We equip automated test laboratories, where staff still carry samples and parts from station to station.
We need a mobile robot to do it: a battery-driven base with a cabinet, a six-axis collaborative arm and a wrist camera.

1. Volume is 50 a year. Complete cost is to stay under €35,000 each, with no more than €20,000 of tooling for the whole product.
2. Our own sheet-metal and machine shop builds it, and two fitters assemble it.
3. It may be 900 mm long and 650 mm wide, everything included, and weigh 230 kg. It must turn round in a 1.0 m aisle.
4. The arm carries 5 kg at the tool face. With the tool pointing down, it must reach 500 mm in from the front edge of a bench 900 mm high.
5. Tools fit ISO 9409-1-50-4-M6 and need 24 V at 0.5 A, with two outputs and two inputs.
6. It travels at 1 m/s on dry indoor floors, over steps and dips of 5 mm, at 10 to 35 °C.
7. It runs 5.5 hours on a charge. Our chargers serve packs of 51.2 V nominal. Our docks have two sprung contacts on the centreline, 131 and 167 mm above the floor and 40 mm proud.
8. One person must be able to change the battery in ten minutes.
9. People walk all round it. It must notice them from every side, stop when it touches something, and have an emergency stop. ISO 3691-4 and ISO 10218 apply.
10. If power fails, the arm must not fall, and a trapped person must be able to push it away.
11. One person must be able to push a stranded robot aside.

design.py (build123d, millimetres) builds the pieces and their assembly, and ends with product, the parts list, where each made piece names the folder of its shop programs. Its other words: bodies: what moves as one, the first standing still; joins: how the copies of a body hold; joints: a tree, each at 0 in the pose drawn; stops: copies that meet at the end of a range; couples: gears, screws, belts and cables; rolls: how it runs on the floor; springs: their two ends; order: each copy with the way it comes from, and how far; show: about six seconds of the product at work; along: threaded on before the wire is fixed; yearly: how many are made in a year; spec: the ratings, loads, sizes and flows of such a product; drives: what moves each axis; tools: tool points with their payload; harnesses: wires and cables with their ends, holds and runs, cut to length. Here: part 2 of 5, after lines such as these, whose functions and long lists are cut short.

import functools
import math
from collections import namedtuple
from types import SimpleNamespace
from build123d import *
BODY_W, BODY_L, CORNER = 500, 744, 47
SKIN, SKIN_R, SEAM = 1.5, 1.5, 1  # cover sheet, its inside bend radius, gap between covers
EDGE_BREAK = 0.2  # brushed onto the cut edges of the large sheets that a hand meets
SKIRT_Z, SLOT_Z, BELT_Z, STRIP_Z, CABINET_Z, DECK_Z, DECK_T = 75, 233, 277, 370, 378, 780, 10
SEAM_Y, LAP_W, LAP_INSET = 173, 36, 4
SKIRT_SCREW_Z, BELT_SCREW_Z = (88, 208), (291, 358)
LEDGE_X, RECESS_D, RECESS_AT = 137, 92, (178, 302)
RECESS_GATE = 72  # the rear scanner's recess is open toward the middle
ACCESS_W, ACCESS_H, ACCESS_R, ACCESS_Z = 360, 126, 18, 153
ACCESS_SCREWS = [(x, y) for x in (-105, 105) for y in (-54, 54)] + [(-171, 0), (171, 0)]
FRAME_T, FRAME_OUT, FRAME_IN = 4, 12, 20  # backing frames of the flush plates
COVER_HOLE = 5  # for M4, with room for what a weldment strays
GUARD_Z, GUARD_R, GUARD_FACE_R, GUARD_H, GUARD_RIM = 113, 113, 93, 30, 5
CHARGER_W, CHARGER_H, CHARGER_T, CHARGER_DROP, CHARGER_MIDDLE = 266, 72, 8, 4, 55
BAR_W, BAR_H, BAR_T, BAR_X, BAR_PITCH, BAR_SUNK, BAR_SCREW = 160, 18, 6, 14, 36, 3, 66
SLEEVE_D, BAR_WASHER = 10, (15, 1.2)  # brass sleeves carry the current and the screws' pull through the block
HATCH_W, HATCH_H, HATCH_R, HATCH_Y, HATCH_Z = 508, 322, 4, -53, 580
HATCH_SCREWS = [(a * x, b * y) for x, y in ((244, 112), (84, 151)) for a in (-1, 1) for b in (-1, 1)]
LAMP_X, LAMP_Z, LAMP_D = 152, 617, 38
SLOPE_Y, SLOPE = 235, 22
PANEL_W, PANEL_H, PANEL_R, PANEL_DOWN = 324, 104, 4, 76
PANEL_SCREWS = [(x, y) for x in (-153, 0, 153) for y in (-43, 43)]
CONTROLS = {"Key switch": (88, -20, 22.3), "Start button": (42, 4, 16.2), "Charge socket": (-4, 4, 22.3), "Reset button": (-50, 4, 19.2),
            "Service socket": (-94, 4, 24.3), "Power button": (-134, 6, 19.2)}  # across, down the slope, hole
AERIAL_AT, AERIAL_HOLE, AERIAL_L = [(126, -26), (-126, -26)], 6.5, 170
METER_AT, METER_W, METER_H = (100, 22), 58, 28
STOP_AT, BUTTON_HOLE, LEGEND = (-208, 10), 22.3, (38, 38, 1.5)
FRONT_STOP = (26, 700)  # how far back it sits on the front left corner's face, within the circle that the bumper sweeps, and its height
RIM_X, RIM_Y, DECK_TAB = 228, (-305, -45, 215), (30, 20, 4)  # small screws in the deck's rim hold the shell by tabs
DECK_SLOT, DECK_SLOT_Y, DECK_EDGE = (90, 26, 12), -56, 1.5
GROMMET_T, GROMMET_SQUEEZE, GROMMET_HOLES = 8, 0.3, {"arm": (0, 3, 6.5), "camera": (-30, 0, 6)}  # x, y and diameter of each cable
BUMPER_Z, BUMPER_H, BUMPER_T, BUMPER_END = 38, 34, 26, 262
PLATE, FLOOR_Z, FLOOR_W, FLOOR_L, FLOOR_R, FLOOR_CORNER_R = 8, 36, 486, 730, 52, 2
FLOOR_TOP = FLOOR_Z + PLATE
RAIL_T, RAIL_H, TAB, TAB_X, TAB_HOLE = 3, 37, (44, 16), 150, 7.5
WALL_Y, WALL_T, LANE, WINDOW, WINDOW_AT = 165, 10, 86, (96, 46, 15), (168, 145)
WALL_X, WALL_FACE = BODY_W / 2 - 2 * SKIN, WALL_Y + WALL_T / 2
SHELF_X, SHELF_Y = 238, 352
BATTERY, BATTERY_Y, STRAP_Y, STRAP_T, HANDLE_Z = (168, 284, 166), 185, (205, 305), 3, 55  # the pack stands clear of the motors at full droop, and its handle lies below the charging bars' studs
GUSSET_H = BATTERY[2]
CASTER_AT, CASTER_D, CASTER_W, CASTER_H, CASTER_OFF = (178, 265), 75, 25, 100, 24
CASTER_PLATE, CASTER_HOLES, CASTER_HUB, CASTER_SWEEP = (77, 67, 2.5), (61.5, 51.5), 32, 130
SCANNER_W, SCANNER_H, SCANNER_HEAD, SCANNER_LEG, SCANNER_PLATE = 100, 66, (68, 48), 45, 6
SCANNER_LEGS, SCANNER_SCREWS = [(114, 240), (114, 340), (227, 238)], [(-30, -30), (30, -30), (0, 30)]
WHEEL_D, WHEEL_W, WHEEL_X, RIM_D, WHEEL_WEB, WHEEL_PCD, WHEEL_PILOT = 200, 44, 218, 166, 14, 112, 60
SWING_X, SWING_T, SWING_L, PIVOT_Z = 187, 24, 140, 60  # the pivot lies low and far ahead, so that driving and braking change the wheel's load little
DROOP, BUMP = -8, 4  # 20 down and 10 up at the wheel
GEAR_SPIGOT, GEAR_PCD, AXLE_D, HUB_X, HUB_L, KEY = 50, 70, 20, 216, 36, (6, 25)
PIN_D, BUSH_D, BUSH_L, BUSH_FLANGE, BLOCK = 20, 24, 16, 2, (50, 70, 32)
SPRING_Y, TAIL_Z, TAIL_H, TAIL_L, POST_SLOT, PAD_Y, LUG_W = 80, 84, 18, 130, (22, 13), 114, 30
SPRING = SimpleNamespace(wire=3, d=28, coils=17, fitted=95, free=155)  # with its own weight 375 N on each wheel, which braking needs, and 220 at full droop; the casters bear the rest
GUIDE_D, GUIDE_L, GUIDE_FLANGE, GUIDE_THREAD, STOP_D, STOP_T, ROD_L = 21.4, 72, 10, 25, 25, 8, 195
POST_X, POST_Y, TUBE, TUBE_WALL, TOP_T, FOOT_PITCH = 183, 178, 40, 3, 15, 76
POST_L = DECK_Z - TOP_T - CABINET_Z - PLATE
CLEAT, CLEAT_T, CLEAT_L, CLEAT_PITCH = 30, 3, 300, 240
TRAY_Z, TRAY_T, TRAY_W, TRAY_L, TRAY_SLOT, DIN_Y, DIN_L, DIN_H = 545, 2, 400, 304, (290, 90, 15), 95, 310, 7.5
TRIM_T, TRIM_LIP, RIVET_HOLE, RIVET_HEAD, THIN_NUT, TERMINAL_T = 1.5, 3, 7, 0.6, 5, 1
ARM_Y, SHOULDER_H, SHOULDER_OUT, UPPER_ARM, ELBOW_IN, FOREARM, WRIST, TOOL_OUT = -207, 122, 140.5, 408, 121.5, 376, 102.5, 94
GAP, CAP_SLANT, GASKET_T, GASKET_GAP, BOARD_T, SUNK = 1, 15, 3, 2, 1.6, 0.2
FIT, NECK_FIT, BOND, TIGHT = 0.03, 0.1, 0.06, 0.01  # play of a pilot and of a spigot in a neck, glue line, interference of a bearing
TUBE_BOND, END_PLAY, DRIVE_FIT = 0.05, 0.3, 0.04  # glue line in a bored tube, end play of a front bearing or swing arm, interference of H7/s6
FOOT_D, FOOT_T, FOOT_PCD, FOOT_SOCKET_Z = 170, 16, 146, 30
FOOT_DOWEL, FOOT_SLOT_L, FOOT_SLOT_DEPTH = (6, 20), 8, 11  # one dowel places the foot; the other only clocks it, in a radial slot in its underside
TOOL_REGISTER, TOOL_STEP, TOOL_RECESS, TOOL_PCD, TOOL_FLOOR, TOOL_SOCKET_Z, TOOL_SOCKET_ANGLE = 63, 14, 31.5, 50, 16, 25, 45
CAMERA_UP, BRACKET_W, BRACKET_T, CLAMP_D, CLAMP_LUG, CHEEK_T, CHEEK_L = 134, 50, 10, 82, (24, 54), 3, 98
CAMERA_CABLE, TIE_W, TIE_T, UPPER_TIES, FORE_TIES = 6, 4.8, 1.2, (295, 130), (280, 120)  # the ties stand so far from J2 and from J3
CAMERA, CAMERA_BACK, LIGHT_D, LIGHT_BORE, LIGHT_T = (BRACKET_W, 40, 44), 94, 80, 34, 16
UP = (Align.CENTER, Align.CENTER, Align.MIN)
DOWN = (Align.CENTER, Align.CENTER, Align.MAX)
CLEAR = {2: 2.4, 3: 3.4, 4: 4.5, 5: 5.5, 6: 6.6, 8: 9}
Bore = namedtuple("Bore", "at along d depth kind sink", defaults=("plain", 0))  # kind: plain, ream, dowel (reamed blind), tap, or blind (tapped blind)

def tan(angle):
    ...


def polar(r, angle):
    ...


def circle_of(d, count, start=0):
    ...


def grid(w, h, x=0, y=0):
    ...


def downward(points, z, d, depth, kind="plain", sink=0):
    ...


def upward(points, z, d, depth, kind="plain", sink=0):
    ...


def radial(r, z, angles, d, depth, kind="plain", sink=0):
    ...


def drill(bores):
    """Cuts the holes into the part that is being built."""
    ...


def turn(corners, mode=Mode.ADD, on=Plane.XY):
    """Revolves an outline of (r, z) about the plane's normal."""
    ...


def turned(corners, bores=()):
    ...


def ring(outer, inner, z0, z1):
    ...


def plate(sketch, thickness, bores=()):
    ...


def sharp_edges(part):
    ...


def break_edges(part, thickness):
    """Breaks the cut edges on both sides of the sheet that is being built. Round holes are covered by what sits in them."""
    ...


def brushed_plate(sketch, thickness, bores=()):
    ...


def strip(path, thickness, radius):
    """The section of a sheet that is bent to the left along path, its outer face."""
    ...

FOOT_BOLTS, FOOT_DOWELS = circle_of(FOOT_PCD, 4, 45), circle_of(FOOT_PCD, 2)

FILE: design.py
def make_arm_socket():
    return turned([(0, -12), (10, -12), (10, 0), (12.5, 0), (12.5, 4), (11.5, 4), (11.5, 16), (0, 16)])


def make_arm_plug():
    return turned([(0, 16), (11.5, 16), (11.5, 6), (13, 6, 0.5), (13, 26, 1), (11, 26), (11, 48), (12, 48), (12, 56), (7, 64), (0, 64)])


# ======== Camera. Its pieces stand on the bracket's face, z looking forward and y up. The bracket leaves 4 of the register free for a tool.
CHEEK_SCREWS = (64, 75, 86)
CAMERA_SCREWS = [(-CAMERA_BACK + z, CAMERA_UP - 12) for z in (10, 34)]
LIGHT_SCREWS = grid(36, 36, 0, CAMERA_UP)
CLAMP_Y, SLIT = 6 - CLAMP_LUG[1], 2
BRACKET_WINDOW = (63, 26, 30, 4)  # height of its middle, width, height, corner radius
BRACKET_HOLES = ([Bore((side * BRACKET_W / 2, y, -BRACKET_T / 2), (-side, 0, 0), 3, 7, "blind") for side in (-1, 1) for y in CHEEK_SCREWS]
                 + [Bore((CLAMP_LUG[0] / 2, CLAMP_Y, -BRACKET_T / 2), (-1, 0, 0), CLEAR[4], CLAMP_LUG[0] / 2 - 0.5), Bore((-CLAMP_LUG[0] / 2, CLAMP_Y, -BRACKET_T / 2), (1, 0, 0), 4, CLAMP_LUG[0] / 2, "tap")]
                 + downward(LIGHT_SCREWS, 0, CLEAR[3], BRACKET_T))


def bracket_outline():
    with BuildSketch() as outline:
        Circle(CLAMP_D / 2)
        Rectangle(BRACKET_W, CAMERA_UP + 24, align=(Align.CENTER, Align.MIN))
        Rectangle(*CLAMP_LUG, align=(Align.CENTER, Align.MAX))
        fillet(outline.vertices().filter_by(lambda v: abs(v.Y) > 1 and v.Y > 1 - CLAMP_LUG[1]), 6)
    return outline.sketch


def make_camera_bracket():
    with BuildPart() as part:
        with BuildSketch():
            add(bracket_outline())
            Circle((TOOL_REGISTER + FIT) / 2, mode=Mode.SUBTRACT)  # clamps on the register of ISO 9409-1-50-4-M6
            Rectangle(SLIT, CLAMP_LUG[1], align=(Align.CENTER, Align.MAX), mode=Mode.SUBTRACT)
            with Locations((0, BRACKET_WINDOW[0])):
                RectangleRounded(*BRACKET_WINDOW[1:], mode=Mode.SUBTRACT)
            with Locations((0, CAMERA_UP)):
                Circle(LIGHT_BORE / 2, mode=Mode.SUBTRACT)
        extrude(amount=-BRACKET_T)
        drill(BRACKET_HOLES)
    return part.part


def make_camera_cheek():
    with BuildSketch() as outline:
        Polygon((0, 56), (0, CAMERA_UP + 18), (-CHEEK_L, CAMERA_UP + 18), (-CHEEK_L, 96), (-BRACKET_T, 56), align=None)
        Polygon((-26, 78), (-26, 106), (-82, 106), align=None, mode=Mode.SUBTRACT)
        fillet(outline.vertices(), 3)
        with Locations((-38, CAMERA_UP), (-76, CAMERA_UP + 6)):
            SlotOverall(24, 6, mode=Mode.SUBTRACT)
        with Locations([(-BRACKET_T / 2, y) for y in CHEEK_SCREWS] + CAMERA_SCREWS):
            Circle(CLEAR[3] / 2, mode=Mode.SUBTRACT)
    return plate(outline.sketch, CHEEK_T)


CAMERA_THREADS = [Bore((side * BRACKET_W / 2, y, z), (-side, 0, 0), 3, 6, "tap") for side in (-1, 1) for z, y in CAMERA_SCREWS]
LIGHT_THREADS = upward(LIGHT_SCREWS, 0, 3, 7, "tap")
CAMERA_GLAND = (0, CAMERA_UP - CAMERA[1] / 2 - 8, CAMERA[2] / 2 - CAMERA_BACK)


def make_camera():
    with BuildPart() as part:
        with Locations((0, CAMERA_UP, -CAMERA_BACK)):
            Box(*CAMERA, align=UP)
        chamfer(part.edges().filter_by(Axis.Z), 2)
        turn([(0, 0), (13, 0), (13, 6), (15, 6), (15, 20), (14, 20), (14, 26), (15.5, 26), (15.5, 52), (13, 52), (11, 49), (0, 49)], on=Plane((0, CAMERA_UP, CAMERA[2] - CAMERA_BACK)))
        turn([(0, 0), (6, 0, 1), (6, 8), (0, 8)], on=Plane(CAMERA_GLAND, z_dir=(0, 1, 0)))
        drill(CAMERA_THREADS)
    return part.part


def make_ring_light():
    with BuildPart() as part:
        turn([(LIGHT_BORE / 2, 0), (LIGHT_D / 2, 0, 1), (LIGHT_D / 2, LIGHT_T - 2), (LIGHT_D / 2 - 4, LIGHT_T - 2), (LIGHT_BORE / 2, LIGHT_T - 8)], on=Plane((0, CAMERA_UP, 0)))
        drill(LIGHT_THREADS)
    return part.part


def make_light_diffuser():
    r, bore = LIGHT_D / 2, LIGHT_BORE / 2
    with BuildPart() as part:
        turn([(bore, LIGHT_T - 8), (r - 4, LIGHT_T - 2), (r, LIGHT_T - 2), (r, LIGHT_T, 0.5), (r - 4, LIGHT_T), (bore, LIGHT_T - 6)], on=Plane((0, CAMERA_UP, 0)))
    return part.part


def cable_offset(tube):
    return tube / 2 + TIE_T + CAMERA_CABLE / 2


def make_cable_strap(tube):
    """One loop round the tube and one round the camera's cable."""
    with BuildSketch() as outline:
        for x, d in ((0, tube), (cable_offset(tube), CAMERA_CABLE)):
            with Locations((x, 0)):
                Circle(d / 2 + TIE_T)
                Circle(d / 2, mode=Mode.SUBTRACT)
        with PolarLocations(tube / 2 + 3, 1, 165):
            RectangleRounded(5, 7, 1)
    return plate(outline.sketch, TIE_W)


# ======== Chassis
AXLE_Z = WHEEL_D / 2
BLOCK_X = SWING_X - BUSH_FLANGE - (END_PLAY + BLOCK[0]) / 2
SPRING_X = SWING_X + SWING_T / 2
BLOCK_NOSE, BLOCK_SCREWS = 15, grid(30, 22, 0, 34)
Unit = namedtuple("Unit", "size at ports")  # a bought box: its size, where it stands, and its sockets on top as (x, y, kind)
FLOOR_UNITS = {
    "Wheel drive": Unit((170, 90, 50), (0, -108), {"supply": (-55, -28, "XT60"), "bus": (0, -28, "RJ45"), "logic": (28, -28, "pluggable 3.81 2"), "dump": (55, -28, "pluggable 5.08 2"),
                                                   "motor 1": (62, 25, "Mega-Fit 2x3"), "encoder 1": (28, 25, "Micro-Fit 2x3"), "motor -1": (-62, 25, "Mega-Fit 2x3"), "encoder -1": (-28, 25, "Micro-Fit 2x3"),
                                                   "safety": (-26, -28, "Micro-Fit 2x3")}),
    "Braking resistor": Unit((110, 40, 22), (0, -215), {"leads": (40, 0, "lead")})}
PLATE_UNITS = {  # the arm controller is changed through a hatch, the computers through the control panel's opening
    "Arm controller": Unit((270, 140, 58), (0, -187), {"supply": (-90, 55, "XT60"), "arm": (-30, 55, "Mini-Fit 2x4"), "lan": (30, 55, "RJ45"), "safety": (80, 55, "pluggable 3.81 8"),
                                                       "logic": (115, 55, "pluggable 3.81 2")}),
    "Navigation computer": Unit((120, 170, 58), (-78, 240), {"supply": (-35, -65, "pluggable 3.81 2"), "lan": (0, -65, "RJ45"), "bus": (35, -65, "RJ45"), "service": (-20, 30, "RJ45"),
                                                             "battery": (42, -40, "RJ45")}),
    "Vision computer": Unit((120, 170, 58), (78, 240), {"supply": (35, -65, "pluggable 3.81 2"), "lan": (0, -65, "RJ45"), "camera": (-35, -65, "RJ45")})}
EAR, EAR_T = 14, 2
FAN, FAN_T, FAN_PITCH, FAN_X, FILTER_T = 80, 25, 71.5, 190, 3
HATCHWAY = (240, 200, 20, 20)  # width, length, corner radius and y of the cable opening in the upper plate


def ear_points(unit, x=0, y=0):
    return grid(unit.size[0] + EAR, unit.size[1] - 20, x, y)


def unit_threads(units):
    return downward([p for unit in units.values() for p in ear_points(unit, *unit.at)], PLATE, 4, PLATE, "tap")


BLOCK_THREADS = downward([(side * BLOCK_X + x, y - SWING_L) for side in (1, -1) for x, y in BLOCK_SCREWS], PLATE, 8, PLATE, "tap")
TAB_THREADS = downward(grid(2 * TAB_X, FLOOR_L - 2 * TAB_HOLE), PLATE, 5, PLATE, "tap")
FLOOR_HOLES = BLOCK_THREADS + TAB_THREADS + downward([(SPRING_X, SPRING_Y), (-SPRING_X, SPRING_Y)], PLATE, 10, PLATE, "tap") + unit_threads(FLOOR_UNITS)
# Notches in each side, as inner x, y and length: for the wheel, the swing arm, the gearbox and the casters
FLOOR_NOTCHES = [(WHEEL_X - 4, 0, WHEEL_D + 12), (SWING_X - 2, -76, 152), (SWING_X - 62, 0, 72), *[(CASTER_AT[0], end * CASTER_AT[1], 56) for end in (-1, 1)]]


def make_floor_plate():
    with BuildSketch() as outline:
        RectangleRounded(FLOOR_W, FLOOR_L, FLOOR_R)
        with Locations(grid(2 * CASTER_AT[0], 2 * CASTER_AT[1])):
            Circle(CASTER_SWEEP / 2, mode=Mode.SUBTRACT)
        for x, y, length in FLOOR_NOTCHES:
            with Locations((-FLOOR_W / 2, y), (FLOOR_W / 2, y)):
                RectangleRounded(FLOOR_W - 2 * x, length, 8, mode=Mode.SUBTRACT)
    with BuildPart() as part:
        extrude(outline.sketch, PLATE, dir=(0, 0, 1))
        fillet(sharp_edges(part).filter_by(Axis.Z), FLOOR_CORNER_R)
        break_edges(part, PLATE)
        drill(FLOOR_HOLES)
        chamfer(sharp_edges(part).group_by(Axis.Z)[0].filter_by(lambda edge: edge.is_closed), EDGE_BREAK)  # the threads end in the open underside
    return part.part


WALL_H = STRIP_Z - FLOOR_TOP
WALL_TOP_X = (-228, -115, 0, 115, 228)
WALL_HOLES = ([Bore((side * WALL_X, z - FLOOR_TOP, WALL_T / 2), (-side, 0, 0), 4, 9, "blind") for side in (-1, 1) for z in SKIRT_SCREW_Z + BELT_SCREW_Z]
              + [Bore((x, WALL_H, WALL_T / 2), (0, -1, 0), 6, 14, "blind") for x in WALL_TOP_X])


def make_cross_wall():
    """A bulkhead. It is notched at the scanner slot, where only two posts are left, and arches over the battery's lane."""
    with BuildSketch() as outline:
        Rectangle(2 * WALL_X, WALL_H, align=(Align.CENTER, Align.MIN))
        RectangleRounded(2 * LANE, 2 * (BELT_Z - FLOOR_TOP), 15, mode=Mode.SUBTRACT)
        with Locations([(side * WALL_X, (SLOT_Z + BELT_Z) / 2 - FLOOR_TOP) for side in (-1, 1)]):
            RectangleRounded(2 * (WALL_X - LEDGE_X + 3), BELT_Z - SLOT_Z + 6, 5, mode=Mode.SUBTRACT)
        with Locations([(side * WINDOW_AT[0], WINDOW_AT[1]) for side in (-1, 1)]):
            RectangleRounded(*WINDOW, mode=Mode.SUBTRACT)
    return brushed_plate(outline.sketch, WALL_T, WALL_HOLES)


GUSSET_HOLES = [Bore((y - WALL_FACE, GUSSET_H, PLATE / 2), (0, -1, 0), 5, 11, "blind") for y in STRAP_Y]


def make_gusset():
    with BuildSketch() as outline:
        Rectangle(SHELF_Y - WALL_FACE, GUSSET_H, align=(Align.MIN, Align.MIN))
        with Locations(((SHELF_Y - WALL_FACE) / 2, 112)):
            SlotOverall(120, 56, mode=Mode.SUBTRACT)
    return plate(outline.sketch, PLATE, GUSSET_HOLES)


def corner_outline(x, y):
    """A plate from x, y out into a corner of the body."""
    with BuildSketch() as outline:
        Polygon((x, y), (SHELF_X, y), (SHELF_X, SHELF_Y - 26), (SHELF_X - 26, SHELF_Y), (x, SHELF_Y), align=None)
    return outline.sketch


SHELF_HOLES = downward(grid(*CASTER_HOLES, *CASTER_AT), PLATE, 8, PLATE, "tap") + downward(SCANNER_LEGS, PLATE, 5, PLATE, "tap")
SCANNER_PLATE_HOLES = downward(SCANNER_LEGS + [(RECESS_AT[0] + x, RECESS_AT[1] + y) for x, y in SCANNER_SCREWS], SCANNER_PLATE, CLEAR[5], SCANNER_PLATE)


def make_caster_shelf():
    return plate(corner_outline(LANE + PLATE, WALL_FACE), PLATE, SHELF_HOLES)


def make_scanner_plate():
    return plate(corner_outline(102, 226), SCANNER_PLATE, SCANNER_PLATE_HOLES)


def u_path(half, depth):
    return [(-half, depth), (-half, 0), (half, 0), (half, depth)]


RAIL_PATH = u_path(FLOOR_W / 2 + RAIL_T, FLOOR_L / 2 + RAIL_T - BUMPER_END)
BUMPER_LEAD_Z, BUMPER_LEAD_HOLE = 56, 14


def make_bumper_rail():
    with BuildPart() as part:
        extrude(strip(RAIL_PATH, RAIL_T, FLOOR_R), RAIL_H, dir=(0, 0, 1))
        break_edges(part, RAIL_T)
        drill([Bore((0, 0, BUMPER_LEAD_Z - FLOOR_Z), (0, 1, 0), BUMPER_LEAD_HOLE, RAIL_T)])
    return part.part


def make_rail_tab():
    """Two hold a rail on the floor plate, whose edge takes the bumps. With the rear skirt and this rail off, the battery slides out level."""
    with BuildSketch() as outline:
        Rectangle(*TAB, align=(Align.CENTER, Align.MIN))
        fillet(outline.vertices().group_by(Axis.Y)[-1], 3)
        with Locations((0, TAB_HOLE)):
            Circle(3, mode=Mode.SUBTRACT)
    return plate(outline.sketch, RAIL_T)


def make_bumper():
    with BuildPart() as part:
        with BuildLine() as path:
            FilletPolyline(RAIL_PATH, radius=FLOOR_R + RAIL_T)
        with BuildSketch(Plane(RAIL_PATH[0], x_dir=(-1, 0, 0), z_dir=(0, 1, 0))) as section:
            Rectangle(BUMPER_T, BUMPER_H, align=(Align.MIN, Align.MIN))
            fillet(section.vertices().group_by(Axis.X)[-1], 14)
        sweep(path=path.wire())
    return part.part


def octagon():
    with BuildSketch() as outline:
        Rectangle(BODY_W, BODY_L)
        chamfer(outline.vertices(), CORNER)
    return outline.sketch


POSTS = grid(2 * POST_X, 2 * POST_Y)
FOOT_SCREWS = [(x, y + side * FOOT_PITCH / 2) for x, y in POSTS for side in (-1, 1)]
CLEAT_HOLE = 18
CLEAT_SCREWS = grid(CLEAT_PITCH, BODY_L - 2 * (SKIN + CLEAT_HOLE))
UPPER_SCREWS = downward([(x, side * WALL_Y) for x in WALL_TOP_X for side in (-1, 1)], PLATE, CLEAR[6], PLATE, sink=13.44 + 2 * SUNK)
UPPER_HOLES = (UPPER_SCREWS + downward(FOOT_SCREWS, PLATE, 8, PLATE, "tap") + downward(CLEAT_SCREWS, PLATE, 5, PLATE, "tap") + unit_threads(PLATE_UNITS)
               + downward([p for side in (-1, 1) for p in grid(FAN_PITCH, FAN_PITCH, side * FAN_X)], PLATE, 4, PLATE, "tap"))


def make_upper_plate():
    """The vehicle's top. Its edge is the black strip between belt and cabinet."""
    with BuildSketch() as outline:
        add(octagon())
        with Locations((0, HATCHWAY[3])):
            RectangleRounded(*HATCHWAY[:3], mode=Mode.SUBTRACT)
        with GridLocations(2 * FAN_X, 0, 2, 1):
            Circle(FAN / 2 - 2, mode=Mode.SUBTRACT)
    return plate(outline.sketch, PLATE, UPPER_HOLES)


RISER_Y, RISER_H, RISER_T, RISER_PATH = 14, 140, 2, u_path(135, 30)
TRUNKS, TIE_LEVELS = {"power": -84, "network": -28, "signals": 28, "speed": 56, "fans": 84}, (30, 120)


def tie_slots():
    with BuildSketch() as slots:
        with Locations([(x + side * 5, z) for x in TRUNKS.values() for z in TIE_LEVELS for side in (-1, 1)]):
            SlotOverall(12, 4, rotation=90)
    return slots.sketch


def make_cable_riser():
    """It stands across the opening in the upper plate. The looms are tied to the bridges between its slots."""
    with BuildPart() as part:
        extrude(strip(RISER_PATH, RISER_T, RISER_T), RISER_H, dir=(0, 0, 1))
        extrude(Plane.XZ * tie_slots(), 2 * RISER_T, both=True, mode=Mode.SUBTRACT)
    return part.part


# ======== Running gear. Round pieces stand on z, which points outward on the vehicle.
BLOCK_HOLES = downward(BLOCK_SCREWS, BLOCK[2], CLEAR[8], BLOCK[2])


def make_pivot_block():
    with BuildPart() as part:
        with Locations((0, BLOCK[1] / 2 - BLOCK_NOSE, 0)):
            Box(*BLOCK, align=UP)
        turn([(0, 0), (BUSH_D / 2 + 0.5, 0), (BUSH_D / 2, 0.5), (BUSH_D / 2, BLOCK[0] - 0.5), (BUSH_D / 2 + 0.5, BLOCK[0]), (0, BLOCK[0])], Mode.SUBTRACT,
             Plane((-BLOCK[0] / 2, 0, PIVOT_Z - FLOOR_TOP), z_dir=(1, 0, 0)))
        drill(BLOCK_HOLES)
    return part.part


def make_pivot_bush():
    r = (BUSH_D + DRIVE_FIT) / 2
    return turned([(PIN_D / 2, -BUSH_L), (r, -BUSH_L, 0.5), (r, 0), (15, 0), (15, BUSH_FLANGE), (PIN_D / 2, BUSH_FLANGE, 0.5)])


PIN_END = -BLOCK[0] - 2 * BUSH_FLANGE - END_PLAY
PIN_JOURNAL, PIN_SEAT = (PIN_D - 0.05) / 2, (PIN_D + DRIVE_FIT) / 2
PIN_OUTLINE = [(0, PIN_END), (PIN_JOURNAL, PIN_END, 1), (PIN_JOURNAL, 0), (PIN_SEAT, 1), (PIN_SEAT, SWING_T), (13, SWING_T), (13, SWING_T + 3, 0.5), (0, SWING_T + 3)]
PIN_HOLES = upward([(0, 0)], PIN_END, 8, 16, "blind")


def make_pivot_pin():
    return turned(PIN_OUTLINE, PIN_HOLES)


def make_end_washer():
    return ring(30, 8.5, 0, 3)


GEAR_SCREWS = circle_of(GEAR_PCD, 4, 45)
SWING_HOLES = downward(GEAR_SCREWS, SWING_T, CLEAR[6], SWING_T)
PIVOT_AT, TAIL_TOP = (-SWING_L, PIVOT_Z - AXLE_Z), TAIL_Z + TAIL_H
PAD_Z = PIVOT_Z + (TAIL_TOP - PIVOT_Z) / polar(1, BUMP)[0] + (SWING_L + PAD_Y + STOP_D / 2 - 3) * tan(BUMP)  # where the rising tail meets its pad


def swing_outline():
    with BuildSketch() as outline:
        Circle(44)
        SlotCenterPoint((PIVOT_AT[0] / 2, PIVOT_AT[1] / 2), PIVOT_AT, 34)
        with Locations((0, TAIL_Z - AXLE_Z)):
            Rectangle(TAIL_L, TAIL_H, align=(Align.MIN, Align.MIN))
        fillet(outline.vertices().filter_by(lambda v: abs(math.hypot(v.X, v.Y) - 44) < 0.01 and abs(v.Y) > 1), 10)
    return outline.sketch


def make_swing_arm():
    """x runs to the rear from the wheel's axis: pivot ahead, spring seat behind. Both sides take the same arm."""
    with BuildPart() as part:
        extrude(swing_outline(), SWING_T)
        for at, r in (((0, 0), GEAR_SPIGOT / 2), (PIVOT_AT, PIN_D / 2)):
            turn([(0, 0), (r + 0.5, 0), (r, 0.5), (r, SWING_T - 0.5), (r + 0.5, SWING_T), (0, SWING_T)], Mode.SUBTRACT, Plane((*at, 0)))
        with BuildSketch(Plane.XZ.offset(AXLE_Z - TAIL_TOP)):
            with Locations((SPRING_Y, SWING_T / 2)):
                SlotOverall(*POST_SLOT)
        extrude(amount=TAIL_H, mode=Mode.SUBTRACT)
        drill(SWING_HOLES)
    return part.part


GEAR_THREADS = downward(GEAR_SCREWS, 0, 6, 12, "tap")
MOTOR_SOCKETS = {"safe encoder": -91, "motor": -125, "encoder": -159}
HUB_Z = HUB_X - SWING_X
AXLE_THREAD = downward([(0, 0)], HUB_Z + HUB_L - 1, 8, 16, "tap")


def make_gearmotor():
    with BuildPart() as part:
        turn([(0, -58), (40, -58, 2), (40, 0), ((GEAR_SPIGOT - FIT) / 2, 0), ((GEAR_SPIGOT - FIT) / 2, SWING_T - 1, 1), (12.55, SWING_T - 1), (12.55, -20), (0, -20)])
        with BuildSketch(Plane.XY.offset(-58)) as section:
            Rectangle(60, 60)
            chamfer(section.vertices(), 6)
        extrude(amount=-122)
        with Locations([(0, 33, z) for z in MOTOR_SOCKETS.values()]):
            Box(22, 10, 20)
        drill(GEAR_THREADS)
    return part.part


def key_block():
    return Solid.make_box(KEY[0], KEY[0], KEY[1], Plane((AXLE_D / 2 - 3.5, -KEY[0] / 2, HUB_Z + 5)))


def make_gearmotor_shaft():
    with BuildPart() as part:
        turn([(0, -19.9), (12.5, -19.9), (12.5, HUB_Z), ((AXLE_D - FIT) / 2, HUB_Z), ((AXLE_D - FIT) / 2, HUB_Z + HUB_L - 1, 1), (0, HUB_Z + HUB_L - 1)])
        add(key_block())
        drill(AXLE_THREAD)
    return part.part


HUB_FACE = WHEEL_X + WHEEL_W - WHEEL_WEB - HUB_X
HUB_OUTLINE = [(AXLE_D / 2, 0, 0.5), (20, 0, 1), (20, HUB_FACE - 10, 3), (65, HUB_FACE - 10, 1), (65, HUB_FACE, 0.5), ((WHEEL_PILOT - FIT) / 2, HUB_FACE), ((WHEEL_PILOT - FIT) / 2, HUB_L, 1), (AXLE_D / 2, HUB_L, 0.5)]
HUB_HOLES = downward(circle_of(WHEEL_PCD, 8), HUB_FACE, 6, 10, "tap")
WHEEL_HOLES = downward(circle_of(WHEEL_PCD, 8), WHEEL_W, CLEAR[6], WHEEL_WEB, sink=13.44)
KEYWAY_TO = AXLE_D / 2 + 2.8  # DIN 6885, key 6 x 6


def make_wheel_hub():
    with BuildPart() as part:
        turn(HUB_OUTLINE)
        Box(KEYWAY_TO, KEY[0], HUB_L, align=(Align.MIN, Align.CENTER, Align.MIN), mode=Mode.SUBTRACT)
        drill(HUB_HOLES)
    return part.part


def make_wheel_rim():
    r = RIM_D / 2
    return turned([(r - 9, 0), (r, 0), (r, WHEEL_W), (WHEEL_PILOT / 2, WHEEL_W, 1), (WHEEL_PILOT / 2, WHEEL_W - WHEEL_WEB, 0.5), (r - 9, WHEEL_W - WHEEL_WEB)], WHEEL_HOLES)


def make_wheel_tread():
    with BuildPart() as part:
        Cylinder(WHEEL_D / 2, WHEEL_W, align=UP)
        fillet(part.edges().filter_by(GeomType.CIRCLE), 6)
        Cylinder(RIM_D / 2, WHEEL_W, align=UP, mode=Mode.SUBTRACT)
    return part.part


def make_wheel_spring():
    return ring(SPRING.d, SPRING.d - 2 * SPRING.wire, 0, SPRING.fitted)


GUIDE_OUTLINE = [(4.25, -GUIDE_L), (GUIDE_D / 2, -GUIDE_L, 1), (GUIDE_D / 2, 0), (SPRING.d / 2 + 1.5, 0), (SPRING.d / 2 + 1.5, GUIDE_FLANGE, 0.5), (4.25, GUIDE_FLANGE)]
GUIDE_THREADS = upward([(0, 0)], -GUIDE_L, 10, GUIDE_THREAD, "tap")
GUIDE_HOLES = downward([(0, 0)], GUIDE_FLANGE, 10.5, GUIDE_FLANGE + GUIDE_L - GUIDE_THREAD) + radial(SPRING.d / 2 + 1.5, GUIDE_FLANGE / 2, (0, 90, 180, 270), 4, 11) + GUIDE_THREADS


def make_spring_guide():
    """It is the spring's nut too, turned by a tommy bar. Its nose is tapped, and reaches 41 down the post when the spring is free, so it goes on and comes off without load."""
    return turned(GUIDE_OUTLINE, GUIDE_HOLES)


def make_droop_stop():
    return ring(STOP_D, 10, 0, STOP_T)


def make_bump_stop():
    with BuildSketch() as outline:
        Circle(STOP_D / 2)
    return plate(outline.sketch, STOP_T)


def make_stop_lug():
    """It stands out of the rear wall, over the swing arm's tail."""
    with BuildSketch() as outline:
        Rectangle(LUG_W, WALL_FACE - WALL_T - PAD_Y + LUG_W / 2, align=(Align.CENTER, Align.MAX))
        fillet(outline.vertices().group_by(Axis.Y)[0], 8)
    return plate(outline.sketch, PLATE)


CASTER_AXLE = Location((-CASTER_OFF, 0, CASTER_D / 2 - CASTER_H), (90, 0, 0))


def make_caster_plate():
    t = CASTER_PLATE[2]
    with BuildPart() as part:
        with BuildSketch():
            RectangleRounded(*CASTER_PLATE[:2], 6)
            with GridLocations(*CASTER_HOLES, 2, 2):
                Circle(4.1, mode=Mode.SUBTRACT)
        extrude(amount=-t)
        turn([(0, -t), (18, -t), (23, -6.9), (5, -6.9), (5, -14.1), (7.4, -14.1), (5, -16.5), (0, -16.5)])  # upper race and king pin
    return part.part


def make_caster_fork():
    with BuildPart() as part:
        with BuildSketch(Plane.XZ) as side:
            Polygon((25, -11.5), (-25, -11.5), (-45, -73), (-25, -73), (25, -22), align=None)
            fillet(side.vertices().group_by(Axis.Y)[0], 8)
        extrude(amount=CASTER_HUB / 2 + 2.5, both=True)
        with Locations((0, 0, -14)):
            Box(CASTER_H, CASTER_HUB, CASTER_H, align=DOWN, mode=Mode.SUBTRACT)
        turn([(0, -11.5), (25, -11.5), (23, -7), (0, -7)])  # lower race
        Cylinder(5.05, 30, mode=Mode.SUBTRACT)
        with Locations(CASTER_AXLE):
            Cylinder(4, CASTER_HUB + 13)
    return part.part


def make_caster_wheel():
    r, half = CASTER_D / 2, CASTER_W / 2
    side = [(4.05, CASTER_HUB / 2 - 0.2), (9, CASTER_HUB / 2 - 0.2), (9, 5), (25, 5), (27, half), (r, half, 3)]
    with BuildPart() as part:
        turn(side + [(p[0], -p[1], *p[2:]) for p in side[::-1]], on=Plane(CASTER_AXLE))
    return part.part


# ======== Covers of the base. An end cover's face lies on y = 0 and its legs point to +y.
MITRE = SKIN * tan(22.5)

HALF_FACE = BODY_W / 2 - CORNER
END_DEPTH = BODY_L / 2 - SEAM_Y - SEAM / 2
END_PATH = [(-BODY_W / 2, END_DEPTH), (-BODY_W / 2, CORNER), (-HALF_FACE, 0), (HALF_FACE, 0), (BODY_W / 2, CORNER), (BODY_W / 2, END_DEPTH)]
SIDE_L = 2 * SEAM_Y - SEAM


def access_window():
    with BuildSketch() as window:
        with Locations((0, ACCESS_Z - SKIRT_Z)):
            RectangleRounded(ACCESS_W + 2 * SEAM, ACCESS_H + 2 * SEAM, ACCESS_R + SEAM)
    return window.sketch


def make_skirt_end():
    with BuildPart() as part:
        extrude(strip(END_PATH, SKIN, SKIN_R), SLOT_Z - SKIRT_Z, dir=(0, 0, 1))
        extrude(Plane.XZ * access_window(), 2 * SKIN, both=True, mode=Mode.SUBTRACT)
        break_edges(part, SKIN)
    return part.part


def make_belt_end():
    with BuildPart() as part:
        extrude(strip(END_PATH, SKIN, SKIN_R), STRIP_Z - BELT_Z, dir=(0, 0, 1))
        break_edges(part, SKIN)
    return part.part


def side_cover(low, high, screws):
    with BuildSketch() as outline:
        Rectangle(SIDE_L, high - low, align=(Align.CENTER, Align.MIN))
        with Locations([(side * WALL_Y, z - low) for side in (-1, 1) for z in screws]):
            Circle(COVER_HOLE / 2, mode=Mode.SUBTRACT)
    return outline.sketch


def make_skirt_side():
    with BuildSketch() as outline:
        add(side_cover(SKIRT_Z, SLOT_Z, SKIRT_SCREW_Z))
        SlotCenterToCenter(2 * (GUARD_Z - SKIRT_Z), 2 * (GUARD_R - 1), rotation=90, mode=Mode.SUBTRACT)
    return brushed_plate(outline.sketch, SKIN)


def make_belt_side():
    return brushed_plate(side_cover(BELT_Z, STRIP_Z, BELT_SCREW_Z), SKIN)


def guard_form(inside, length, rim):
    """What lies under the guard's outer or inner face: an arch about the origin that runs on straight to y = -length."""
    drop, lean = SKIN * inside, SKIN * inside * tan(math.degrees(math.atan2(GUARD_H - SKIN, GUARD_R - GUARD_FACE_R)) / 2)
    crown, root = (GUARD_FACE_R - lean, GUARD_H - drop), (GUARD_R - lean, SKIN - drop)
    with BuildSketch(Plane.XZ) as half:
        Polygon((0, -10), (rim, -10), (rim, root[1]), root, crown, (0, crown[1]), align=None)
        fillet(half.vertices().sort_by_distance((*crown, 0))[0], 5.5 - drop)
        fillet(half.vertices().sort_by_distance((*root, 0))[0], 4 + drop)
    with BuildPart() as form:
        revolve(half.sketch, Axis.Z, 180)
        leg = extrude(half.sketch, length, dir=(0, -1, 0))
        mirror(leg, Plane.YZ)
    return form.part


def make_wheel_guard():
    with BuildPart() as part:
        add(guard_form(False, GUARD_Z - SKIRT_Z, GUARD_R + GUARD_RIM))
        add(guard_form(True, GUARD_Z, 2 * GUARD_R), mode=Mode.SUBTRACT)
        break_edges(part, SKIN)
    return part.part


def lap_strip(low, high, screws):
    """Spot-welded behind an end cover's leg; the side cover's screws pass through it"""
    with BuildSketch() as outline:
        with Locations((0, (high - low) / 2)):
            RectangleRounded(LAP_W, high - low - 2 * LAP_INSET, 2)
        with Locations([(WALL_Y - SEAM_Y, z - low) for z in screws]):
            Circle(COVER_HOLE / 2, mode=Mode.SUBTRACT)
    return plate(outline.sketch, SKIN)


def make_skirt_lap():
    return lap_strip(SKIRT_Z, SLOT_Z, SKIRT_SCREW_Z)


def make_belt_lap():
    return lap_strip(BELT_Z, STRIP_Z, BELT_SCREW_Z)


def end_ledge(openings, gate=False):
    half = [(HALF_FACE - MITRE, SKIN), (BODY_W / 2 - SKIN, CORNER + MITRE), (BODY_W / 2 - SKIN, END_DEPTH)]
    with BuildSketch() as outline:
        Polygon(*half, *[(-x, y) for x, y in half[::-1]], align=None)
        fillet(outline.vertices().filter_by(lambda v: v.Y < END_DEPTH - 1), SKIN_R)
        if openings:
            with Locations([(side * RECESS_AT[0], BODY_L / 2 - RECESS_AT[1]) for side in (-1, 1)]):
                Circle(RECESS_D / 2, mode=Mode.SUBTRACT)
        if gate:
            with Locations((RECESS_AT[0], BODY_L / 2 - RECESS_AT[1])):
                Rectangle(RECESS_GATE, END_DEPTH, align=(Align.CENTER, Align.MIN), mode=Mode.SUBTRACT)
    return plate(outline.sketch, SKIN)


def make_slot_floor():
    return end_ledge(True)


def make_rear_slot_floor():
    """Its gate passes the scanner's head: with its four screws out, the rear skirt draws straight off, and all other covers stay on."""
    return end_ledge(True, gate=True)


def make_slot_ceiling():
    return end_ledge(False)


def make_side_ledge():
    with BuildSketch() as outline:
        Rectangle(BODY_W / 2 - SKIN - LEDGE_X, SIDE_L, align=(Align.MIN, Align.CENTER))
    return plate(outline.sketch, SKIN)


def slot_screen(length):
    """It closes the back of the scanner slot, and lets the cooling air in"""
    height = BELT_Z - SLOT_Z - SEAM
    with BuildSketch() as outline:
        with Locations((0, height / 2)):
            Rectangle(length, height)
            with GridLocations(14, 0, int(length // 14) - 2, 1):
                SlotOverall(height - 14, 5, rotation=90, mode=Mode.SUBTRACT)
    return plate(outline.sketch, SKIN)


def make_side_screen():
    return slot_screen(SIDE_L)


def make_end_screen():
    return slot_screen(2 * LEDGE_X)


def backing_frame(w, h, r, screws, inward=FRAME_IN):
    with BuildSketch() as outline:
        RectangleRounded(w + 2 * FRAME_OUT, h + 2 * FRAME_OUT, r + 4)
        RectangleRounded(w - 2 * inward, h - 2 * inward, 8, mode=Mode.SUBTRACT)
        with Locations(screws):
            Circle(9)
    return plate(outline.sketch, FRAME_T, frame_threads(screws))


def frame_threads(screws):
    return downward(screws, FRAME_T, 4, FRAME_T, "tap")


def flush_plate(w, h, r, screws):
    with BuildSketch() as outline:
        RectangleRounded(w, h, r)
        with Locations(screws):
            Circle(COVER_HOLE / 2, mode=Mode.SUBTRACT)
    return outline.sketch


def make_access_frame():
    return backing_frame(ACCESS_W, ACCESS_H, ACCESS_R, ACCESS_SCREWS)


def make_front_plate():
    return brushed_plate(flush_plate(ACCESS_W, ACCESS_H, ACCESS_R, ACCESS_SCREWS), SKIN)


CHARGER_SCREWS = grid(CHARGER_W - 24, CHARGER_H - 24)
BAR_SCREWS = grid(2 * BAR_SCREW, BAR_PITCH, BAR_X)
MIDDLE_SCREWS = [(BAR_X + side * CHARGER_MIDDLE, 0) for side in (-1, 1)]
MIDDLE_HOLES = downward(MIDDLE_SCREWS, CHARGER_T, CLEAR[4], CHARGER_T)
CHARGER_HOLES = downward(CHARGER_SCREWS, CHARGER_T, CLEAR[4], CHARGER_T, sink=8.96) + MIDDLE_HOLES + downward(BAR_SCREWS, CHARGER_T - BAR_SUNK, SLEEVE_D + 0.2, CHARGER_T - BAR_SUNK)
BAR_HOLES = downward([(-BAR_SCREW, 0), (BAR_SCREW, 0)], BAR_T, CLEAR[5], BAR_T, sink=11.2)


def make_rear_plate():
    with BuildSketch() as outline:
        add(flush_plate(ACCESS_W, ACCESS_H, ACCESS_R, ACCESS_SCREWS + [(x, y - CHARGER_DROP) for x, y in CHARGER_SCREWS + MIDDLE_SCREWS]))
        with Locations([(BAR_X, side * BAR_PITCH / 2 - CHARGER_DROP) for side in (-1, 1)]):
            RectangleRounded(BAR_W + 10, BAR_H + 7, 5, mode=Mode.SUBTRACT)
    return brushed_plate(outline.sketch, SKIN)


def make_charging_block():
    with BuildPart() as part:
        with BuildSketch():
            RectangleRounded(CHARGER_W, CHARGER_H, 5)
        extrude(amount=CHARGER_T)
        with BuildSketch(Plane.XY.offset(CHARGER_T)):
            with Locations((BAR_X, -BAR_PITCH / 2), (BAR_X, BAR_PITCH / 2)):
                RectangleRounded(BAR_W + 0.6, BAR_H + 0.6, 5.5)
        extrude(amount=-BAR_SUNK, mode=Mode.SUBTRACT)
        drill(CHARGER_HOLES)
    return part.part


def make_charging_bar():
    with BuildSketch() as outline:
        RectangleRounded(BAR_W, BAR_H, 5.5)
    return plate(outline.sketch, BAR_T, BAR_HOLES)


# ======== Cabinet. Its panels meet at their inner edges and are welded in the corners.
CHEEK_IN = MITRE / math.sqrt(2)
CABINET_PATH = [(CHEEK_IN - BODY_W / 2, CORNER - CHEEK_IN), (-HALF_FACE, 0), (HALF_FACE, 0), (BODY_W / 2 - CHEEK_IN, CORNER - CHEEK_IN)]
CABINET_H = DECK_Z - GASKET_GAP - CABINET_Z  # the deck lies on the frame alone; foam closes the gap to the shell
SLOPE_STRETCH = math.hypot(1, tan(SLOPE))


def under_slope(y):
    """Height of the walls under the sloping top."""
    return CABINET_H - (y - SLOPE_Y) * tan(SLOPE) - SKIN * SLOPE_STRETCH


def lamp_holes():
    with BuildSketch() as holes:
        with Locations([(side * LAMP_X, LAMP_Z - CABINET_Z) for side in (-1, 1)]):
            Circle(BUTTON_HOLE / 2)
    return holes.sketch


def make_cabinet_front():
    with BuildPart() as part:
        extrude(strip(CABINET_PATH, SKIN, SKIN_R), CABINET_H, dir=(0, 0, 1))
        extrude(Plane.XZ * lamp_holes(), 2 * SKIN, both=True, mode=Mode.SUBTRACT)
        break_edges(part, SKIN)
        drill([Bore((HALF_FACE + FRONT_STOP[0], FRONT_STOP[0], FRONT_STOP[1] - CABINET_Z), (-1, 1, 0), BUTTON_HOLE, 2 * SKIN)])
    return part.part


REAR_H, REAR_RISE = under_slope(BODY_L / 2), (CORNER - CHEEK_IN) * tan(SLOPE)


def make_cabinet_rear():
    root, leg = (SKIN + SKIN_R) * tan(22.5), math.dist(*CABINET_PATH[2:])
    with BuildPart() as rise:  # the corner faces rise with the slope
        with BuildSketch(Plane((HALF_FACE, 0, REAR_H), x_dir=(1, 1, 0), z_dir=(1, -1, 0))):
            Polygon((root, 0), (root, -2 * SKIN), (leg, -2 * SKIN), (leg, REAR_RISE), align=None)
        extrude(amount=-SKIN)
        break_edges(rise, SKIN)
    with BuildPart() as part:
        extrude(strip(CABINET_PATH, SKIN, SKIN_R), REAR_H, dir=(0, 0, 1))
        break_edges(part, SKIN)
        mirror(add(rise.part), Plane.YZ)
    return part.part


def make_cabinet_side():
    half, knee = BODY_L / 2 - CORNER - MITRE, SLOPE_Y - SKIN * tan(SLOPE)
    with BuildSketch() as outline:
        Polygon((-half, 0), (half, 0), (half, under_slope(half)), (knee, under_slope(knee)), (knee, CABINET_H), (-half, CABINET_H), align=None)
        with Locations((HATCH_Y, HATCH_Z - CABINET_Z)):
            RectangleRounded(HATCH_W + 2 * SEAM, HATCH_H + 2 * SEAM, HATCH_R + SEAM, mode=Mode.SUBTRACT)
    return brushed_plate(outline.sketch, SKIN)


def make_cabinet_slope():
    """y runs down the slope from the deck's edge."""
    length = (BODY_L / 2 - SLOPE_Y) * SLOPE_STRETCH
    half = [(BODY_W / 2, 0), (BODY_W / 2, length - CORNER * SLOPE_STRETCH), (HALF_FACE, length)]
    with BuildSketch() as outline:
        Polygon(*half, *[(-x, y) for x, y in half[::-1]], align=None)
        with Locations((0, PANEL_DOWN)):
            RectangleRounded(PANEL_W + 2 * SEAM, PANEL_H + 2 * SEAM, PANEL_R + SEAM, mode=Mode.SUBTRACT)
            with Locations(STOP_AT):
                Circle(BUTTON_HOLE / 2, mode=Mode.SUBTRACT)
    return brushed_plate(outline.sketch, SKIN)


def make_hatch_frame():
    return backing_frame(HATCH_W, HATCH_H, HATCH_R, HATCH_SCREWS)


def make_hatch():
    return brushed_plate(flush_plate(HATCH_W, HATCH_H, HATCH_R, HATCH_SCREWS), SKIN)


def make_panel_frame():
    return backing_frame(PANEL_W, PANEL_H, PANEL_R, PANEL_SCREWS, 5)


def make_control_panel():
    with BuildSketch() as outline:
        add(flush_plate(PANEL_W, PANEL_H, PANEL_R, PANEL_SCREWS))
        for x, y, d in [*CONTROLS.values(), *[(*at, AERIAL_HOLE) for at in AERIAL_AT]]:
            with Locations((x, y)):
                Circle(d / 2, mode=Mode.SUBTRACT)
        with Locations(METER_AT):
            Rectangle(METER_W, METER_H, mode=Mode.SUBTRACT)
    return brushed_plate(outline.sketch, SKIN)


CLEAT_HOLES = downward([(side * CLEAT_PITCH / 2, CLEAT_HOLE) for side in (-1, 1)], CLEAT_T, CLEAR[5], CLEAT_T)


def make_cabinet_cleat():
    with BuildPart() as part:
        Box(CLEAT_L, CLEAT, CLEAT_T, align=(Align.CENTER, Align.MIN, Align.MIN))
        Box(CLEAT_L, CLEAT_T, CLEAT, align=(Align.CENTER, Align.MIN, Align.MIN))
        drill(CLEAT_HOLES)
    return part.part


ARM_BOLTS = [(x, y + ARM_Y) for x, y in FOOT_BOLTS]
DECK_SCREWS = downward(POSTS, DECK_T, CLEAR[8], DECK_T, sink=17.92)  # for hoisting, four M8 eye bolts with a shank of 30 take their places, on large washers
RIM_SCREWS = downward([(side * RIM_X, y) for side in (1, -1) for y in RIM_Y], DECK_T, CLEAR[4], DECK_T, sink=8.96)
DECK_TAB_THREAD = downward([(BODY_W / 2 - SKIN - RIM_X, 0)], DECK_TAB[2], 4, DECK_TAB[2], "tap")
DECK_HOLES = DECK_SCREWS + RIM_SCREWS + downward(ARM_BOLTS, DECK_T, CLEAR[8], DECK_T) + downward([(x, y + ARM_Y) for x, y in FOOT_DOWELS], DECK_T, FOOT_DOWEL[0], DECK_T, "ream")


def deck_outline():
    with BuildSketch() as outline:
        add(octagon())
        split(bisect_by=Plane.XZ.offset(-SLOPE_Y), keep=Keep.TOP)
    return outline.sketch


def make_deck():
    with BuildPart() as part:
        extrude(deck_outline(), DECK_T)
        chamfer(part.edges().group_by(Axis.Z)[-1], DECK_EDGE)
        with BuildSketch():
            with Locations((0, DECK_SLOT_Y)):
                RectangleRounded(*DECK_SLOT)
        extrude(amount=DECK_T, mode=Mode.SUBTRACT)
        drill(DECK_HOLES)
    return part.part


def make_deck_tab():
    with BuildSketch() as outline:
        Rectangle(*DECK_TAB[:2], align=(Align.MIN, Align.CENTER))
        fillet(outline.vertices().group_by(Axis.X)[-1], 4)
    return plate(outline.sketch, DECK_TAB[2], DECK_TAB_THREAD)


def make_deck_grommet():
    """It shuts the slot and grips both cables. A knife cut from each hole to the rear edge lets them in"""
    w, h, r = DECK_SLOT
    with BuildSketch() as outline:
        RectangleRounded(w + 2 * GROMMET_SQUEEZE, h + 2 * GROMMET_SQUEEZE, r + GROMMET_SQUEEZE)
        for x, y, d in GROMMET_HOLES.values():
            with Locations((x, y)):
                Circle((d - GROMMET_SQUEEZE) / 2, mode=Mode.SUBTRACT)
    return plate(outline.sketch, GROMMET_T)


def make_deck_seal():
    """Foam tape under the deck's rim"""
    with BuildSketch() as outline:
        add(deck_outline())
        offset(amount=-10, kind=Kind.INTERSECTION, mode=Mode.SUBTRACT)
    return plate(outline.sketch, GASKET_T)


# ======== Cabinet frame and electrical plate
def square_tube(length, bores=()):
    with BuildSketch() as section:
        RectangleRounded(TUBE, TUBE, 2 * TUBE_WALL)
        RectangleRounded(TUBE - 2 * TUBE_WALL, TUBE - 2 * TUBE_WALL, TUBE_WALL, mode=Mode.SUBTRACT)
    return plate(section.sketch, length, bores)


FRAME_RAIL_L = 2 * POST_Y - TUBE
TRAY_SCREWS = grid(2 * POST_X, 240)
FRAME_RAIL_HOLES = [Bore((0, TUBE / 2, FRAME_RAIL_L / 2 + y), (0, -1, 0), RIVET_HOLE, TUBE_WALL) for x, y in TRAY_SCREWS if x > 0]
ARM_PLATE_HOLES = downward(FOOT_BOLTS, TOP_T, 8, TOP_T, "tap") + downward([(side * POST_X, -POST_Y - ARM_Y) for side in (-1, 1)], TOP_T, 8, TOP_T, "tap")
DECK_BAR_HOLES = downward([(-POST_X, 0), (POST_X, 0)], TOP_T, 8, TOP_T, "tap")
DIN_SCREWS = grid(DIN_L - 16, 2 * DIN_Y)


def make_frame_post():
    return square_tube(POST_L)


def make_frame_rail():
    return square_tube(FRAME_RAIL_L, FRAME_RAIL_HOLES)


def make_frame_foot():
    with BuildSketch() as outline:
        RectangleRounded(TUBE + 12, FOOT_PITCH + 26, 4)
        with GridLocations(0, FOOT_PITCH, 1, 2):
            Circle(CLEAR[8] / 2, mode=Mode.SUBTRACT)
    return plate(outline.sketch, PLATE)


def make_arm_plate():
    with BuildSketch() as outline:
        RectangleRounded(2 * POST_X + TUBE + 12, FOOT_D, 8)
    return plate(outline.sketch, TOP_T, ARM_PLATE_HOLES)


def make_deck_bar():
    with BuildSketch() as outline:
        RectangleRounded(2 * POST_X + TUBE + 12, TUBE + 12, 8)
    return plate(outline.sketch, TOP_T, DECK_BAR_HOLES)


def make_electrical_plate():
    with BuildSketch() as outline:
        RectangleRounded(TRAY_W, TRAY_L, 6)
        RectangleRounded(*TRAY_SLOT, mode=Mode.SUBTRACT)
        with Locations(TRAY_SCREWS):
            Circle(3, mode=Mode.SUBTRACT)
        with Locations(DIN_SCREWS):
            Circle(CLEAR[4] / 2, mode=Mode.SUBTRACT)
    return plate(outline.sketch, TRAY_T)


def make_din_rail():
    """Top-hat rail EN 60715, 35 x 7.5."""
    half = [(13.5, 0), (13.5, DIN_H - 1), (17.5, DIN_H - 1), (17.5, DIN_H), (12.5, DIN_H), (12.5, 1)]
    with BuildPart() as part:
        with BuildSketch(Plane.YZ):
            Polygon(*half, *[(-y, z) for y, z in half[::-1]], align=None)
        extrude(amount=DIN_L / 2, both=True)
        drill(downward([(x, 0) for x, y in DIN_SCREWS if y > 0], 1, CLEAR[4], 1))
    return part.part


# ======== Bought electrical units
RAIL_UNITS = {
    "Main breaker": Unit((36, 84, 70), (-118, -DIN_Y), {"in": (0, 28, "ferrule"), "out": (0, -28, "ferrule")}),
    "Power block": Unit((44, 84, 48), (-70, -DIN_Y), {"in": (-8, -28, "ferrule"), "drives": (8, -8, "ferrule"), "logic": (8, 12, "ferrule"),
                                                      "panel": (-6, 32, "pluggable 3.81 4"), "base": (-12, 3, "pluggable 3.81 2")}),
    "First contactor": Unit((45, 84, 86), (-15, -DIN_Y), {"in": (-6, -8, "ferrule"), "out": (6, -30, "ferrule"), "coil": (0, 30, "ferrule")}),
    "Second contactor": Unit((45, 84, 86), (45, -DIN_Y), {"in": (0, -30, "ferrule"), "out": (-10, 4, "ferrule"), "coil": (0, 30, "ferrule")}),
    "Branch fuses": Unit((22, 84, 70), (80, -DIN_Y), {"in": (0, -28, "ferrule"), "arm": (0, 8, "ferrule"), "wheels": (0, 30, "ferrule")}),
    "Converter": Unit((40, 90, 100), (112, -DIN_Y), {"in": (0, -25, "ferrule"), "remote": (0, 2, "pluggable 3.81 2"), "out": (0, 30, "ferrule")}),
    "Logic block": Unit((70, 84, 48), (100, DIN_Y), {"in": (22, -30, "ferrule"), "fans": (0, -30, "ferrule"), "navigation": (-22, -30, "ferrule"), "vision": (11, -10, "ferrule"),
                                                     "safety": (-15, 0, "ferrule"), "arm": (24, 8, "ferrule"), "switch": (0, 16, "ferrule"), "radio": (0, 31, "ferrule")}),
    "Safety controller": Unit((80, 90, 96), (22, DIN_Y), {"base": (-22, -34, "Micro-Fit 2x10"), "drive": (6, -34, "Micro-Fit 2x3"), "wheels": (28, -34, "Micro-Fit 2x7"), "lan": (-25, 14, "RJ45"),
                                                          "arm": (18, -14, "pluggable 3.81 8"), "coils": (-18, -14, "pluggable 3.81 6"), "lamps": (-6, 6, "pluggable 3.81 4"),
                                                          "supply": (22, 6, "pluggable 3.81 2"), "stop": (-20, 32, "pluggable 3.81 4"), "front stop": (6, 19, "pluggable 3.81 4"), "panel": (14, 32, "pluggable 3.81 10")}),
    "Ethernet switch": Unit((56, 90, 80), (-50, DIN_Y), {"scanner -1": (14, -32, "RJ45"), "scanner 1": (14, -12, "RJ45"), "navigation": (-14, -32, "RJ45"), "vision": (-14, -12, "RJ45"),
                                                         "arm": (14, 8, "RJ45"), "radio": (-14, 8, "RJ45"), "safety": (-14, 30, "RJ45"), "supply": (14, 30, "pluggable 3.81 2")}),
    "Radio": Unit((44, 90, 80), (-112, DIN_Y), {"lan": (-10, -20, "RJ45"), "supply": (10, 12, "pluggable 3.81 2"), "aerial 1": (10, 33, "SMA"), "aerial 2": (-12, 33, "SMA")})}
BATTERY_UNIT = Unit(BATTERY, (0, BATTERY_Y), {"power": (-45, -120, "SB50"), "charge": (45, -100, "XT60"), "data": (5, -100, "RJ45"), "enable": (-5, -128, "pluggable 3.81 2"),
                                              "socket": (30, -126, "XT60")})
SOCKET_H = 3


def sockets(unit):
    """Raises a socket's shroud at each port of the box that is being built."""
    for x, y, kind in unit.ports.values():
        with Locations((x, y, unit.size[2])):
            size = (math.prod(map(float, kind.split()[1:])) + 2, 10) if kind.startswith("pluggable") else {"SB50": (38, 18), "Micro-Fit 2x10": (34, 10), "Micro-Fit 2x7": (23, 10), "SMA": (7, 7), "RJ45": (16, 14)}.get(kind, (18, 10))
            Box(*size, SOCKET_H, align=UP)


def screwed_unit(unit):
    w, length, h = unit.size
    with BuildPart() as part:
        Box(w, length, h, align=UP)
        chamfer(part.edges().filter_by(Axis.Y).group_by(Axis.Z)[-1], 3)
        with Locations([(side * w / 2, 0, z) for side in (-1, 1) for z in range(12, h - 6, 8)]):  # cooling ribs
            Box(6, length, 4, mode=Mode.SUBTRACT)
        Box(w + 2 * EAR, length, EAR_T, align=UP)
        sockets(unit)
        drill(upward(ear_points(unit), 0, CLEAR[4], EAR_T))
    return part.part


def rail_unit(unit):
    """It stands on the rail's lips, and its foot hooks under them."""
    w, length, h = unit.size
    with BuildPart() as part:
        Box(w, length, h, align=UP)
        chamfer(part.edges().filter_by(Axis.X).group_by(Axis.Z)[-1], 3)
        with BuildSketch(Plane.YZ):
            Polygon((17.55, 0), (17.55, -1.05), (16.7, -1.05), (16.7, -4), (17.7, -7), (19, -7), (19, 0), align=None)
            mirror(about=Plane.YZ)
        extrude(amount=w / 2, both=True)
        sockets(unit)
    return part.part


STRAP_HOLES = downward([(side * (LANE + PLATE / 2), y - BATTERY_Y) for side in (-1, 1) for y in STRAP_Y], BATTERY[2] + STRAP_T, CLEAR[5], STRAP_T)


def make_battery():
    with BuildPart() as part:
        Box(*BATTERY, align=UP)
        fillet(part.edges().filter_by(Axis.Z), 5)
        with Locations([(0, y - BATTERY_Y, BATTERY[2]) for y in STRAP_Y]):  # its two straps
            Box(2 * LANE + PLATE + 16, 30, STRAP_T, align=UP)
        with BuildSketch(Plane((0, BATTERY[1] / 2, HANDLE_Z))):  # its handle
            RectangleRounded(116, 64, 12)
            RectangleRounded(100, 50, 5, mode=Mode.SUBTRACT)
        extrude(amount=8, both=True)
        sockets(BATTERY_UNIT)
        drill(STRAP_HOLES)
    return part.part


MOUNT_H = 4


def make_tie_mount():
    """A self-adhesive base; the cable lies along x on its bridge."""
    with BuildPart() as part:
        Box(19, 19, 1.2, align=UP)
        Box(10, 6, MOUNT_H, align=UP)
        with Locations((0, 0, 1.2)):
            Box(5, 6, 1.6, align=UP, mode=Mode.SUBTRACT)
    return part.part


def make_fan():
    with BuildPart() as part:
        with BuildSketch():
            RectangleRounded(FAN, FAN, 4)
            Circle(FAN / 2 - 2, mode=Mode.SUBTRACT)
            Circle(16)
            with PolarLocations(27, 7):
                Rectangle(25, 2, rotation=20)
        extrude(amount=FAN_T)
        drill(upward(grid(FAN_PITCH, FAN_PITCH), 0, CLEAR[4], FAN_T))
    return part.part


def make_fan_filter():
    with BuildSketch() as outline:
        RectangleRounded(FAN, FAN, 4)
        Circle(FAN / 2 - 2, mode=Mode.SUBTRACT)
        for angle in (0, 90):
            Rectangle(FAN - 2, 2, rotation=angle)
    return plate(outline.sketch, FILTER_T, upward(grid(FAN_PITCH, FAN_PITCH), 0, CLEAR[4], FILTER_T))


SCANNER_THREADS = upward(SCANNER_SCREWS, 0, 5, 8, "tap")
SCANNER_PORTS = {"io": (-12, -SCANNER_W / 2 - 4, 30), "lan": (12, -SCANNER_W / 2 - 4, 30)}


def make_scanner():
    with BuildPart() as part:
        with BuildSketch():
            RectangleRounded(SCANNER_W, SCANNER_W, 20)
        extrude(amount=SCANNER_H)
        for at in SCANNER_PORTS.values():
            turn([(0, 0), (7, 0), (7, 4), (0, 4)], on=Plane(at, z_dir=(0, 1, 0)))
        drill(SCANNER_THREADS)
    return part.part


def make_scanner_head():
    r, top = SCANNER_HEAD[0] / 2, SCANNER_H + SCANNER_HEAD[1]
    return turned([(0, SCANNER_H), (r, SCANNER_H), (r - 2, top, 3), (0, top)])


def panel_unit(thread, depth, head):
    """A round unit that a nut holds in a panel: its threaded barrel below z = 0, and the outline of its head above."""
    return turned([(0, -depth), (thread / 2, -depth, 0.5), (thread / 2, 0), *head, (0, head[-1][1])])


def make_lamp():
    r = LAMP_D / 2
    with BuildPart() as part:
        add(panel_unit(22, 36, [(r, 0), (r, 3), (r - 2, 3), (r - 2, 12)]))
        fillet(part.edges().sort_by(Axis.Z)[-1], 8)
    return part.part


def make_stop_button():
    with BuildPart() as part:
        add(panel_unit(22, 45, [(15, 0), (15, 10, 1), (10, 10), (10, 17), (20, 19), (20, 30)]))
        fillet(part.edges().sort_by(Axis.Z)[-1], 6)
    return part.part


def make_key_switch():
    with BuildPart() as part:
        add(panel_unit(22, 36, [(15, 0), (15, 9, 1.5), (10, 9), (10, 17, 1)]))
        with Locations((0, 0, 17)):
            Box(2, 10, 8, mode=Mode.SUBTRACT)
    return part.part


def make_legend_plate():
    with BuildSketch() as outline:
        RectangleRounded(*LEGEND[:2], 2)
        Circle(BUTTON_HOLE / 2, mode=Mode.SUBTRACT)
    return plate(outline.sketch, LEGEND[2])


def make_charge_socket():
    """With its dust cap on, and the cap's strap."""
    with BuildPart() as part:
        add(panel_unit(22, 24, [(15, 0), (15, 5, 1), (12, 5), (12, 12), (14, 12), (14, 28, 1.5)]))
        with BuildSketch(Plane.XZ):
            with Locations((14, 14)):
                RectangleRounded(32, 25, 11)
                RectangleRounded(29, 22, 9.5, mode=Mode.SUBTRACT)
        extrude(amount=2, both=True)
    return part.part


def make_button(thread):
    r = thread / 2
    return panel_unit(thread, 30, [(r + 2, 0), (r + 2, 2.5, 1), (r - 1.5, 2.5), (r - 1.5, 1.5), (r - 2.2, 1.5), (r - 2.2, 3.5, 0.5)])


def make_service_socket():
    with BuildPart() as part:
        add(panel_unit(24, 28, [(13, 0), (13, 10, 2)]))
        with BuildSketch():
            RectangleRounded(28, 38, 5)
        extrude(amount=5)
    return part.part


def make_aerial():
    with BuildPart() as part:
        add(panel_unit(6.35, 12, [(5, 0), (5, 10), (7, 10), (7, 34), (8, 38), (9, AERIAL_L)]))
        fillet(part.edges().sort_by(Axis.Z)[-1], 5)
    return part.part


def make_battery_meter():
    with BuildPart() as part:
        with BuildSketch():
            RectangleRounded(METER_W + 6, METER_H + 6, 2)
        extrude(amount=3)
        with Locations((0, 0, 3)):
            Box(METER_W - 10, METER_H - 6, 1, mode=Mode.SUBTRACT)
        Box(METER_W - 0.4, METER_H - 0.4, 18, align=DOWN)
        with BuildSketch(Plane.XZ):  # catches behind the panel
            Polygon((METER_W / 2 + 0.5, -SKIN), (-METER_W / 2 - 0.5, -SKIN), (1 - METER_W / 2, -9), (METER_W / 2 - 1, -9), align=None)
        extrude(amount=5, both=True)
    return part.part
